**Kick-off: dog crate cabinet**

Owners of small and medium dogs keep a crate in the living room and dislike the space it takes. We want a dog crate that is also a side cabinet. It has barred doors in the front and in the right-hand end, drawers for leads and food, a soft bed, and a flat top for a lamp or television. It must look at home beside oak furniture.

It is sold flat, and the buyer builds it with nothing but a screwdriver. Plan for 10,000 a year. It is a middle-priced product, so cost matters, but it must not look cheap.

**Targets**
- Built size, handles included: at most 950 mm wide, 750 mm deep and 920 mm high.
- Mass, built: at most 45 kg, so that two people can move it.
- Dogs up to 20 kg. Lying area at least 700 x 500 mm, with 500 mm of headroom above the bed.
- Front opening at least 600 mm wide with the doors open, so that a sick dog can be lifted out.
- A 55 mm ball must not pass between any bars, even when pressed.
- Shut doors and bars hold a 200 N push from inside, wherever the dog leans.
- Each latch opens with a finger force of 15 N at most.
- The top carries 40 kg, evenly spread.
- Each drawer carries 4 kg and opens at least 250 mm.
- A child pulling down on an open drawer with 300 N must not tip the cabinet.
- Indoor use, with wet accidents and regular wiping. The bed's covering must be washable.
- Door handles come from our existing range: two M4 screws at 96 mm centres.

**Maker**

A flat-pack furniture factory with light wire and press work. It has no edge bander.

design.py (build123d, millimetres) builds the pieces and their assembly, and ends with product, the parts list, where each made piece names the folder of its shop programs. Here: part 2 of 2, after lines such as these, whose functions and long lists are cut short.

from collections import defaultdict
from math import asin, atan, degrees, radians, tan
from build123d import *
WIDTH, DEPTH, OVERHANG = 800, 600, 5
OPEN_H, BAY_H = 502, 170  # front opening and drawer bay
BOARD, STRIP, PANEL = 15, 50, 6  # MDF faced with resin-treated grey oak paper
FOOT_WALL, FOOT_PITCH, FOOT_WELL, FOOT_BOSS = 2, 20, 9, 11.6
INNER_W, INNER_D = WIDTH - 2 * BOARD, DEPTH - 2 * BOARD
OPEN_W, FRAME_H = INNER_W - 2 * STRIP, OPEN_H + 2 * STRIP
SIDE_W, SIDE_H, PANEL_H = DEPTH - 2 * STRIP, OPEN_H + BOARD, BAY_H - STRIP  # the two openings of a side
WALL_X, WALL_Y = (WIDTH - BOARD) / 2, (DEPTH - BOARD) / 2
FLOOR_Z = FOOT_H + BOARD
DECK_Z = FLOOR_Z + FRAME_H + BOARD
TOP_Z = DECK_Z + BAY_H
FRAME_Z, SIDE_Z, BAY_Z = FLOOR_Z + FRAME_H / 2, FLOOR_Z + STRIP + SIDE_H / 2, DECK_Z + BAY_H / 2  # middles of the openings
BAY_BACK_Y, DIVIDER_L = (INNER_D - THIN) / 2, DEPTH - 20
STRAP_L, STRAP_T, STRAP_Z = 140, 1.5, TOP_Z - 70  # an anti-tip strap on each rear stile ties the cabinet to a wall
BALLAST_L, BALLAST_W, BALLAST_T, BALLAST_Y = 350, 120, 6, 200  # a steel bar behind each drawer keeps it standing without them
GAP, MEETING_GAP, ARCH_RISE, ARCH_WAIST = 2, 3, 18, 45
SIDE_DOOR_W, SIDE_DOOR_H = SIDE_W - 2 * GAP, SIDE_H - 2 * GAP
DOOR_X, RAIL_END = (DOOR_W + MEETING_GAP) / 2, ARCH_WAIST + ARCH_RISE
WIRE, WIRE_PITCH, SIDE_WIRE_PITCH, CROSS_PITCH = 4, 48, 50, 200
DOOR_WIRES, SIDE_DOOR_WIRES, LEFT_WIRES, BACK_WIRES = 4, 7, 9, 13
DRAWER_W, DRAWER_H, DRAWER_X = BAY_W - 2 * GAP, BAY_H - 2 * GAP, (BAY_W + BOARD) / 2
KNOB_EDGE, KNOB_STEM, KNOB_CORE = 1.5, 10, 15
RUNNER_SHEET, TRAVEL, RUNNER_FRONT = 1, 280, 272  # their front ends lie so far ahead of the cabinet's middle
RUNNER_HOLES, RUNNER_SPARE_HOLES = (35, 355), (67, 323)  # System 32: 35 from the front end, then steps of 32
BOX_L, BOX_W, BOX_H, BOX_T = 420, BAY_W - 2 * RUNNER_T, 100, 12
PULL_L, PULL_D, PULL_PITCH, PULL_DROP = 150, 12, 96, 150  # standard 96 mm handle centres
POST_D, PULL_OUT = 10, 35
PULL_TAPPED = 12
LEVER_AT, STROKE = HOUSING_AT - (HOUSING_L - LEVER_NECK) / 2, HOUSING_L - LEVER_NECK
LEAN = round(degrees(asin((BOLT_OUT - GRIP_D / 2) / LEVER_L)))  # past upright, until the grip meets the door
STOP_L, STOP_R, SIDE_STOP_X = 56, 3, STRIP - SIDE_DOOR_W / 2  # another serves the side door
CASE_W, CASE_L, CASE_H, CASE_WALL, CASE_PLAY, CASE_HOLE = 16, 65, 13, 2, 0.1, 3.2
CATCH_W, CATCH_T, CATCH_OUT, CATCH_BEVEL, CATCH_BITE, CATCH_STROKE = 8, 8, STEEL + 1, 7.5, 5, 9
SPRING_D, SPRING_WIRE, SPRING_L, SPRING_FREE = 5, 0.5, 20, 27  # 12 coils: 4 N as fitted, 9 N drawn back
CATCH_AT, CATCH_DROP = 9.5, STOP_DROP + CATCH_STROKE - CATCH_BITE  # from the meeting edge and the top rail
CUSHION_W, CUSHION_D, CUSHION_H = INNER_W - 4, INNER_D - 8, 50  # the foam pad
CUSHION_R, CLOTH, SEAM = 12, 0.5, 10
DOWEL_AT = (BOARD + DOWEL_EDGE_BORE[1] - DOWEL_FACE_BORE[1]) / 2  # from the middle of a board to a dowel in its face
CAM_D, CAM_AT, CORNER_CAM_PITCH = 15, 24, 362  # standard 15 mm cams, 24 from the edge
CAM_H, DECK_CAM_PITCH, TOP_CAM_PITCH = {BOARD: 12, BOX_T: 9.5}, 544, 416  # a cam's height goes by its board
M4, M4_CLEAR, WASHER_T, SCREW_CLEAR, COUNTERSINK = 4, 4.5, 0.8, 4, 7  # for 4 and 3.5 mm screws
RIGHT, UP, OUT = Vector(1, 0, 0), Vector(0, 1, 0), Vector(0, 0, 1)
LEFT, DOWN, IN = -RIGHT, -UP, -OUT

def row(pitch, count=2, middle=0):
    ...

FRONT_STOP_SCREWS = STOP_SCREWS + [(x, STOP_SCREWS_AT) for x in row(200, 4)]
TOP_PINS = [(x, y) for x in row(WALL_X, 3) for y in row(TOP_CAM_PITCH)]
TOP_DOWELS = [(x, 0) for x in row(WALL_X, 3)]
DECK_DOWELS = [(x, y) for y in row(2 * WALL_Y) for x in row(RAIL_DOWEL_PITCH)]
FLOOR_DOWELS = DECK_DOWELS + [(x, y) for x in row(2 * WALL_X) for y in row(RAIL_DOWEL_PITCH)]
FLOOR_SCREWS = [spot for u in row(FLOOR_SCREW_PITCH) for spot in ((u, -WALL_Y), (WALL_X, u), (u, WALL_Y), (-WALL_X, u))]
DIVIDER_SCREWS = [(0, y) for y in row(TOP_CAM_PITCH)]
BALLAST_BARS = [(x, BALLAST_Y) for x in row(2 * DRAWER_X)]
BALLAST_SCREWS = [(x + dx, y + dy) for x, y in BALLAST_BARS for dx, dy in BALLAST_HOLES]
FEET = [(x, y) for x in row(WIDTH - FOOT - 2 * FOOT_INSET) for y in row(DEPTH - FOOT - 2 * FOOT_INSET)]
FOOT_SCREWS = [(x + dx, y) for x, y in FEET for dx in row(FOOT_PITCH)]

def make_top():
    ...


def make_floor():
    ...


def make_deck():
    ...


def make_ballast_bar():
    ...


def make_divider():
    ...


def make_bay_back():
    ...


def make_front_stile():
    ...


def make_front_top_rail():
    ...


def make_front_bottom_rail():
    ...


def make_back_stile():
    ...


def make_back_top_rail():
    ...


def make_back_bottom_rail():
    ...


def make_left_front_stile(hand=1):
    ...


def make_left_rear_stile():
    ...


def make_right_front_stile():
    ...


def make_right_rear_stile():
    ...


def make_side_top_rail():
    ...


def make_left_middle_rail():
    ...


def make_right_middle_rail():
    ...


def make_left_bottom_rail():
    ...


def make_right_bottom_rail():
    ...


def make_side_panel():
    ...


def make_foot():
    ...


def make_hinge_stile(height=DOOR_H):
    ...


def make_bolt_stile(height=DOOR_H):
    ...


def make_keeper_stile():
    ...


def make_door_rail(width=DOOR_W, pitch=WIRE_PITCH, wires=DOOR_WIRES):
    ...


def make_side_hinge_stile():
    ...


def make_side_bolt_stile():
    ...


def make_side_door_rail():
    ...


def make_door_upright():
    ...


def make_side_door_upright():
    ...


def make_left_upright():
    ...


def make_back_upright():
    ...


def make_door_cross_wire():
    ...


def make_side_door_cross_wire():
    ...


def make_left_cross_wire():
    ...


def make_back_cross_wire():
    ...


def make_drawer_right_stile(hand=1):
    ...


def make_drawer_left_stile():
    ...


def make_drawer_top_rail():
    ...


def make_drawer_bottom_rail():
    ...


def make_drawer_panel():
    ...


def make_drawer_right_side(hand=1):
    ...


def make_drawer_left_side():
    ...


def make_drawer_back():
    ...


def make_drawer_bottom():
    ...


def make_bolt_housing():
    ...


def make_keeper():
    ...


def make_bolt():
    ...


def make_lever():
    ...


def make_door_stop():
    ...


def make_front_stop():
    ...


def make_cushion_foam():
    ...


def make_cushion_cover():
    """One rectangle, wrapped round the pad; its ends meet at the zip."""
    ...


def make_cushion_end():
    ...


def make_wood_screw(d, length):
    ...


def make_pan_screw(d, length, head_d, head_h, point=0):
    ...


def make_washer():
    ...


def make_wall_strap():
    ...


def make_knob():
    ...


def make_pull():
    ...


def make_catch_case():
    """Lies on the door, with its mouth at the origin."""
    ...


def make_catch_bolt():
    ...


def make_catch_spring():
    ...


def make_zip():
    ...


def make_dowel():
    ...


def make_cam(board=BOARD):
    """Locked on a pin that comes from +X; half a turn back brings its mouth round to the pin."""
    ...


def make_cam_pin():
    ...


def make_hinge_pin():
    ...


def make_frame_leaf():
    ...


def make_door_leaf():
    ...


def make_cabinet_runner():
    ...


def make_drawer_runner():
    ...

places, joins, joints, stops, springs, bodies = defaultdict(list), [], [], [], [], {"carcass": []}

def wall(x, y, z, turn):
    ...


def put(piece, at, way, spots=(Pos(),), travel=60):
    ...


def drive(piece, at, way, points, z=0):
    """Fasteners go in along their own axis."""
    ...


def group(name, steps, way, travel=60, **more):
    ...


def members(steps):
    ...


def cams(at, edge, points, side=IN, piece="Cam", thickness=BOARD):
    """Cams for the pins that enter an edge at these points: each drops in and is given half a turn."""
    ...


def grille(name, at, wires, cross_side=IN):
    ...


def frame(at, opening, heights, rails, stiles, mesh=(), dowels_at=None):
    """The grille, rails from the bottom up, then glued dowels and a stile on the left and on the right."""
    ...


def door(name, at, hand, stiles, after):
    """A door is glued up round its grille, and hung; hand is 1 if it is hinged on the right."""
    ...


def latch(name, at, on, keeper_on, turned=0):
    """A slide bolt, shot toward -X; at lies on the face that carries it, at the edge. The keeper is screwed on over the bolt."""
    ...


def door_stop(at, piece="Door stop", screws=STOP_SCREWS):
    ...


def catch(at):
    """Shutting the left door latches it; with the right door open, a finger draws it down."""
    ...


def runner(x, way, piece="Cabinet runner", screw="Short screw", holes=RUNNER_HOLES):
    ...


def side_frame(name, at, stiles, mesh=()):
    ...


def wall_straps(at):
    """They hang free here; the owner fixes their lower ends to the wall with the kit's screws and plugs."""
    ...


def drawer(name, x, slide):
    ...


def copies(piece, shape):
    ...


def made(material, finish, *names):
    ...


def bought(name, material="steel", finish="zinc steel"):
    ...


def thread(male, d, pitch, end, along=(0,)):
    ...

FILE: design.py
if __name__ == "__main__":
    front, back = wall(0, -WALL_Y, FRAME_Z, 0), wall(0, WALL_Y, FRAME_Z, 180)
    left, right, divider = wall(-WALL_X, 0, SIDE_Z, -90), wall(WALL_X, 0, SIDE_Z, 90), wall(0, 0, BAY_Z, 90)
    floor, deck, top = (Pos(0, 0, z) for z in (FLOOR_Z - BOARD / 2, DECK_Z - BOARD / 2, TOP_Z + BOARD / 2))
    cushion = Pos(0, 0, FLOOR_Z + CLOTH + CUSHION_H / 2)
    right_free = {"front bolt.slide": STROKE}
    left_free = {**right_free, "right door": 90, "catch": CATCH_STROKE}

    # The four walls are glued up, and their doors hung, at the factory; the buyer adds cam pins, dry dowels and runners.
    walls = [
        *group("front", [
            *frame(front, OPEN_W, row(FRAME_H - STRIP), ("Front bottom rail", "Front top rail"), ["Front stile"] * 2),
            *door("left door", front * Pos(-DOOR_X, 0), -1, ("Hinge stile", "Keeper stile"), left_free),
            *door("right door", front * Pos(DOOR_X, 0), 1, ("Bolt stile", "Hinge stile"), right_free),
            *door_stop(front * Pos(0, OPEN_H / 2), "Front stop", FRONT_STOP_SCREWS),
            *catch(front * Pos(-MEETING_GAP / 2 - CATCH_AT, OPEN_H / 2 - CATCH_DROP, -BOARD / 2) * Rot(0, 180, 0)),
            *latch("front bolt", front * Pos(MEETING_GAP / 2, 0, BOARD / 2), "right door", "left door")], [0, 0, -1]),
        *group("back", frame(back, OPEN_W, row(FRAME_H - STRIP), ("Back bottom rail", "Back top rail"), ["Back stile"] * 2,
                             grille("Back", back, row(WIRE_PITCH, BACK_WIRES))), [0, 0, -1]),
        *group("left side", side_frame("Left", left, ("Left rear stile", "Left front stile"),
                                       grille("Left", left, row(SIDE_WIRE_PITCH, LEFT_WIRES))), [-1, 0, 0]),
        *group("right side", [
            *side_frame("Right", right, ("Right front stile", "Right rear stile")),
            *door("side door", right, 1, ("Side bolt stile", "Side hinge stile"), {"side bolt.slide": STROKE}),
            *door_stop(right * Pos(SIDE_STOP_X, SIDE_H / 2)),
            *latch("side bolt", right * Pos(-SIDE_DOOR_W / 2, 0, BOARD / 2), "side door", "carcass", turned=180 + LEAN)], [1, 0, 0])]
    stops += [{"joint": "left door", "at": 0, "between": ["Keeper stile-1", "Front stop-1"]},
              {"joint": "right door", "at": 0, "between": ["Bolt stile-1", "Front stop-1"]},
              {"joint": "side door", "at": 0, "between": ["Side bolt stile-1", "Door stop-1"]}]

    # The buyer closes them round the deck, and locks the cams.
    carcass = [put("Deck", deck, OUT), put("Divider", divider, UP),
               drive("Long screw", deck, IN, DIVIDER_SCREWS, -BOARD / 2),
               put("Ballast bar", deck * Pos(0, 0, BOARD / 2), OUT, [Pos(*spot) for spot in BALLAST_BARS]),
               drive("Pan screw", deck, OUT, BALLAST_SCREWS, BOARD / 2 + BALLAST_T),
               *runner(-BOARD / 2, -1, screw="Pan screw"), *runner(BOARD / 2, 1, screw="Pan screw", holes=RUNNER_SPARE_HOLES),
               drive("Dowel", deck, IN, DECK_DOWELS, -DOWEL_AT), *walls]
    for end in (LEFT, RIGHT):
        for board, pitch, face in ((deck, DECK_CAM_PITCH, OUT), (front, CORNER_CAM_PITCH, IN), (back, CORNER_CAM_PITCH, IN)):
            carcass += cams(board, end, [(end.X * INNER_W / 2, y) for y in row(pitch)], face)
    carcass += [put("Bay back", wall(0, BAY_BACK_Y, BAY_Z, 180), UP, travel=BAY_H + 20),
                *group("top", [put("Top", top, OUT), drive("Cam pin", top, IN, TOP_PINS, -BOARD / 2),
                               drive("Dowel", top, IN, TOP_DOWELS, -DOWEL_AT)], [0, 0, 1])]
    for board in (left, divider, right):
        carcass += cams(board, UP, [(x, TOP_Z - board.position.Z) for x in row(TOP_CAM_PITCH)])
    bed = [put("Cushion cover", cushion, OUT), put("Cushion foam", cushion, RIGHT, travel=WIDTH),
           *[put("Cushion end", cushion, end, [Plane(end * CUSHION_W / 2, UP, -end).location]) for end in (LEFT, RIGHT)],
           put("Zip", cushion * wall(0, CUSHION_D / 2 + CLOTH, 0, 180), OUT)]
    base = [put("Floor", floor, OUT), put("Foot", Pos(), IN, [Pos(*foot) for foot in FEET]),
            drive("Pan screw", floor, IN, FOOT_SCREWS, -BOARD / 2 - FOOT_WALL),
            drive("Dowel", floor, OUT, FLOOR_DOWELS, DOWEL_AT),
            # the pad is really folded in through the zip, and the cushion through the open doors
            *group("cushion", bed, [0, 0, 1])]

    # The carcass lies on its top while the floor is screwed on.
    order = [*carcass, *group("base", base, [0, 0, -1], 100),
             drive("Floor screw", floor, IN, FLOOR_SCREWS, -BOARD / 2),
             *wall_straps(wall(0, DEPTH / 2, STRAP_Z, 180)),
             *drawer("left drawer", -DRAWER_X, ["Drawer runner-1", "Cabinet runner-1"]),
             *drawer("right drawer", DRAWER_X, ["Drawer runner-4", "Cabinet runner-2"])]
    joins += [["Cushion cover-1", other, "sew"] for other in members(bed[2:])] + [["Cushion cover-1", "Floor-1", "rests"]]

    assembly = Compound(children=[
        *copies("Top", make_top()),  # Top
        *copies("Floor", make_floor()),  # Floor
        *copies("Deck", make_deck()),  # Deck
        *copies("Ballast bar", make_ballast_bar()),  # Ballast bar
        *copies("Divider", make_divider()),  # Divider
        *copies("Bay back", make_bay_back()),  # Bay back
        *copies("Front stile", make_front_stile()),  # Front stile
        *copies("Front top rail", make_front_top_rail()),  # Front top rail
        *copies("Front bottom rail", make_front_bottom_rail()),  # Front bottom rail
        *copies("Back stile", make_back_stile()),  # Back stile
        *copies("Back top rail", make_back_top_rail()),  # Back top rail
        *copies("Back bottom rail", make_back_bottom_rail()),  # Back bottom rail
        *copies("Left front stile", make_left_front_stile()),  # Left front stile
        *copies("Left rear stile", make_left_rear_stile()),  # Left rear stile
        *copies("Right front stile", make_right_front_stile()),  # Right front stile
        *copies("Right rear stile", make_right_rear_stile()),  # Right rear stile
        *copies("Side top rail", make_side_top_rail()),  # Side top rail
        *copies("Left middle rail", make_left_middle_rail()),  # Left middle rail
        *copies("Right middle rail", make_right_middle_rail()),  # Right middle rail
        *copies("Left bottom rail", make_left_bottom_rail()),  # Left bottom rail
        *copies("Right bottom rail", make_right_bottom_rail()),  # Right bottom rail
        *copies("Side panel", make_side_panel()),  # Side panel
        *copies("Foot", make_foot()),  # Foot
        *copies("Hinge stile", make_hinge_stile()),  # Hinge stile
        *copies("Bolt stile", make_bolt_stile()),  # Bolt stile
        *copies("Keeper stile", make_keeper_stile()),  # Keeper stile
        *copies("Door rail", make_door_rail()),  # Door rail
        *copies("Side hinge stile", make_side_hinge_stile()),  # Side hinge stile
        *copies("Side bolt stile", make_side_bolt_stile()),  # Side bolt stile
        *copies("Side door rail", make_side_door_rail()),  # Side door rail
        *copies("Door upright", make_door_upright()),  # Door upright
        *copies("Side door upright", make_side_door_upright()),  # Side door upright
        *copies("Left upright", make_left_upright()),  # Left upright
        *copies("Back upright", make_back_upright()),  # Back upright

        *copies("Door cross wire", make_door_cross_wire()),  # Door cross wire
        *copies("Side door cross wire", make_side_door_cross_wire()),  # Side door cross wire
        *copies("Left cross wire", make_left_cross_wire()),  # Left cross wire
        *copies("Back cross wire", make_back_cross_wire()),  # Back cross wire
        *copies("Drawer right stile", make_drawer_right_stile()),  # Drawer right stile
        *copies("Drawer left stile", make_drawer_left_stile()),  # Drawer left stile
        *copies("Drawer top rail", make_drawer_top_rail()),  # Drawer top rail
        *copies("Drawer bottom rail", make_drawer_bottom_rail()),  # Drawer bottom rail
        *copies("Drawer panel", make_drawer_panel()),  # Drawer panel
        *copies("Drawer right side", make_drawer_right_side()),  # Drawer right side
        *copies("Drawer left side", make_drawer_left_side()),  # Drawer left side
        *copies("Drawer back", make_drawer_back()),  # Drawer back
        *copies("Drawer bottom", make_drawer_bottom()),  # Drawer bottom
        *copies("Bolt housing", make_bolt_housing()),  # Bolt housing
        *copies("Keeper", make_keeper()),  # Keeper
        *copies("Bolt", make_bolt()),  # Bolt
        *copies("Lever", make_lever()),  # Lever
        *copies("Door stop", make_door_stop()),  # Door stop
        *copies("Front stop", make_front_stop()),  # Front stop
        *copies("Cushion foam", make_cushion_foam()),  # Cushion foam
        *copies("Cushion cover", make_cushion_cover()),  # Cushion cover
        *copies("Cushion end", make_cushion_end()),  # Cushion end
        *copies("Zip", make_zip()),  # Zip
        *copies("Knob", make_knob()),  # Knob
        *copies("Pull", make_pull()),  # Pull
        *copies("Catch case", make_catch_case()),  # Catch case
        *copies("Catch bolt", make_catch_bolt()),  # Catch bolt
        *copies("Catch spring", make_catch_spring()),  # Catch spring
        *copies("Wall strap", make_wall_strap()),  # Wall strap
        *copies("Washer", make_washer()),  # Washer
        *copies("Dowel", make_dowel()),  # Dowel

        *copies("Cam", make_cam()),  # Cam
        *copies("Cam pin", make_cam_pin()),  # Cam pin
        *copies("Frame leaf", make_frame_leaf()),  # Frame leaf
        *copies("Hinge pin", make_hinge_pin()),  # Hinge pin
        *copies("Door leaf", make_door_leaf()),  # Door leaf
        *copies("Cabinet runner", make_cabinet_runner()),  # Cabinet runner
        *copies("Drawer runner", make_drawer_runner()),  # Drawer runner
        *copies("Drawer cam", make_cam(BOX_T)),  # Drawer cam
        *copies("Hinge screw", make_wood_screw(3, 16)),  # Hinge screw
        *copies("Long screw", make_wood_screw(3.5, 35)),  # Long screw
        *copies("Floor screw", make_wood_screw(4, 40)),  # Floor screw
        *copies("Strap screw", make_pan_screw(4.2, 32, 8, 3.5, 3.4)),  # Strap screw
        *copies("Catch screw", make_pan_screw(2.9, 25, 5.5, 2.4, 2.3)),  # Catch screw
        *copies("Latch screw", make_pan_screw(3.5, 13, 6.6, 2.9, 2.8)),  # Latch screw
        *copies("Pan screw", make_pan_screw(3.5, 13, 6.6, 2.9, 2.8)),  # Pan screw
        *copies("Short screw", make_pan_screw(3.5, 9.5, 6.6, 2.9, 2.8)),  # Short screw
        *copies("Pull screw", make_pan_screw(4, 25, 8, 3.1)),  # Pull screw
        *copies("Knob screw", make_pan_screw(4, 16, 8, 3.1)),  # Knob screw
    ])

    pieces = {
        **made("MDF", "#a9a299 oak", *places),  # all but those that follow; the oak is printed paper
        # low-carbon wire as drawn, not annealed; drawn down to the grilles' size it yields at about 600 MPa
        **made("cold-heading steel C10C", "black paint", "Bolt", "Lever", *[name for name in places if name.endswith(("upright", "wire"))]),
        **made("structural steel S355", "black paint", "Bolt housing", "Keeper", "Door stop", "Front stop"),  # cold-forming strip S355MC
        **made("structural steel S355", "black paint", "Ballast bar"),
        **made("PP", "#8a8a86 plastic", "Foot"),
        **made("foam", "#6e6a66 foam", "Cushion foam"),
        **made("fabric", "#6e6a66 fabric", "Cushion cover", "Cushion end"),  # polyester with a waterproof backing
        "Zip": bought(f"coil zip no. 3, {CUSHION_W} long", "fabric", "#6e6a66 fabric"),
        "Knob": bought("mushroom cabinet knob 23, M4", "zinc", "nickel") | thread(False, M4, 0.7, KNOB_CORE),
        "Pull": bought("T-bar pull 12 x 150, 96 centres, M4", "aluminium 6063-T6", "black anodised")
        | thread(False, M4, 0.7, PULL_TAPPED, row(PULL_PITCH)),
        **dict.fromkeys(("Catch case", "Catch bolt", "Catch spring"), bought(
            f"cupboard slam catch {CASE_W} x {CASE_L}, spring {SPRING_WIRE} x {SPRING_D} x {SPRING_FREE}", finish="blackened steel")),
        "Wall strap": bought(f"furniture anti-tip strap {BOARD} x {STRAP_L + BOARD} with wall screw and plug", "PA6", "white plastic"),
        **dict.fromkeys(("Frame leaf", "Door leaf", "Hinge pin"), bought("flush hinge with ball tips", finish="black paint")),
        **dict.fromkeys(("Cabinet runner", "Drawer runner"), bought("ball drawer slide 35 x 400 with hold-in detent")),
        "Dowel": bought("fluted dowel 6 x 30", "beech", "beech"),
        "Cam": bought("cam lock 15 x 12", "zinc"),
        "Drawer cam": bought("cam lock 15 x 9.5", "zinc"),
        "Cam pin": bought("cam lock pin 35 long") | thread(True, 5, -2, -11),
        "Hinge screw": bought("WOOD 3x16", finish="blackened steel"),
        "Latch screw": bought("TAPPING 3.5x13", finish="blackened steel"),
        "Catch screw": bought("TAPPING 2.9x25", finish="blackened steel"),
        "Strap screw": bought("TAPPING 4.2x32"),
        "Washer": bought("ISO7089 M4"),
        "Floor screw": bought("WOOD 4x40"),
        "Pan screw": bought("TAPPING 3.5x13"),
        "Short screw": bought("TAPPING 3.5x9.5"),
        "Long screw": bought("WOOD 3.5x35"),
        "Pull screw": bought("ISO7045 M4x25"),  # the M4 screws come with a locking patch
        "Knob screw": bought("ISO7045 M4x16")}

    product = {
        "name": "Dog crate cabinet",
        "yearly": 10000,
        "pieces": pieces, "bodies": bodies, "joins": joins, "joints": joints, "stops": stops, "springs": springs, "order": order,
        "show": [{"move": {"front bolt.turn": -90, "side bolt.turn": 90 + LEAN}, "seconds": 0.5},
                 {"move": {"front bolt.slide": STROKE, "side bolt.slide": STROKE}, "seconds": 0.5},
                 {"move": {"front bolt.turn": 0, "side bolt.turn": 180 + LEAN}, "seconds": 0.3},
                 {"move": {"right door": 110, "side door": 90}, "seconds": 1.2},
                 {"move": {"catch": CATCH_STROKE}, "seconds": 0.2},
                 {"move": {"left door": 110}, "seconds": 1},
                 {"move": {"catch": 0, "left drawer": TRAVEL}, "seconds": 1},
                 {"move": {"left drawer": 0, "right drawer": TRAVEL}, "seconds": 1.2}],
        "carries": [{"on": ["Top-1"], "newtons": 450}, {"on": ["Floor-1"], "newtons": 250},
                    {"on": ["Drawer bottom-1"], "newtons": 50}, {"on": ["Drawer bottom-2"], "newtons": 50}],
        "spec": {"size": [WIDTH + PULL_OUT, DEPTH + PULL_OUT, TOP_Z + BOARD], "grams": 41000,
                 "work": [{"drive": "front bolt.slide", "by": "finger", "out": "front bolt.slide", "travel": STROKE},
                          {"drive": "catch", "by": "finger", "out": "catch", "travel": CATCH_STROKE},
                          {"drive": "left drawer", "by": "hand", "out": "left drawer", "travel": TRAVEL}],
                 # the dog pushes at the latched doors
                 "loads": [{"on": "Bolt stile-1", "newtons": 200, "way": [0, -1, 0], "at": [STRIP / 2, -INNER_D / 2, FRAME_Z]},
                           {"on": "Side bolt stile-1", "newtons": 200, "way": [1, 0, 0], "at": [INNER_W / 2, SIDE_STOP_X - STRIP / 2, SIDE_Z]}]},
    }
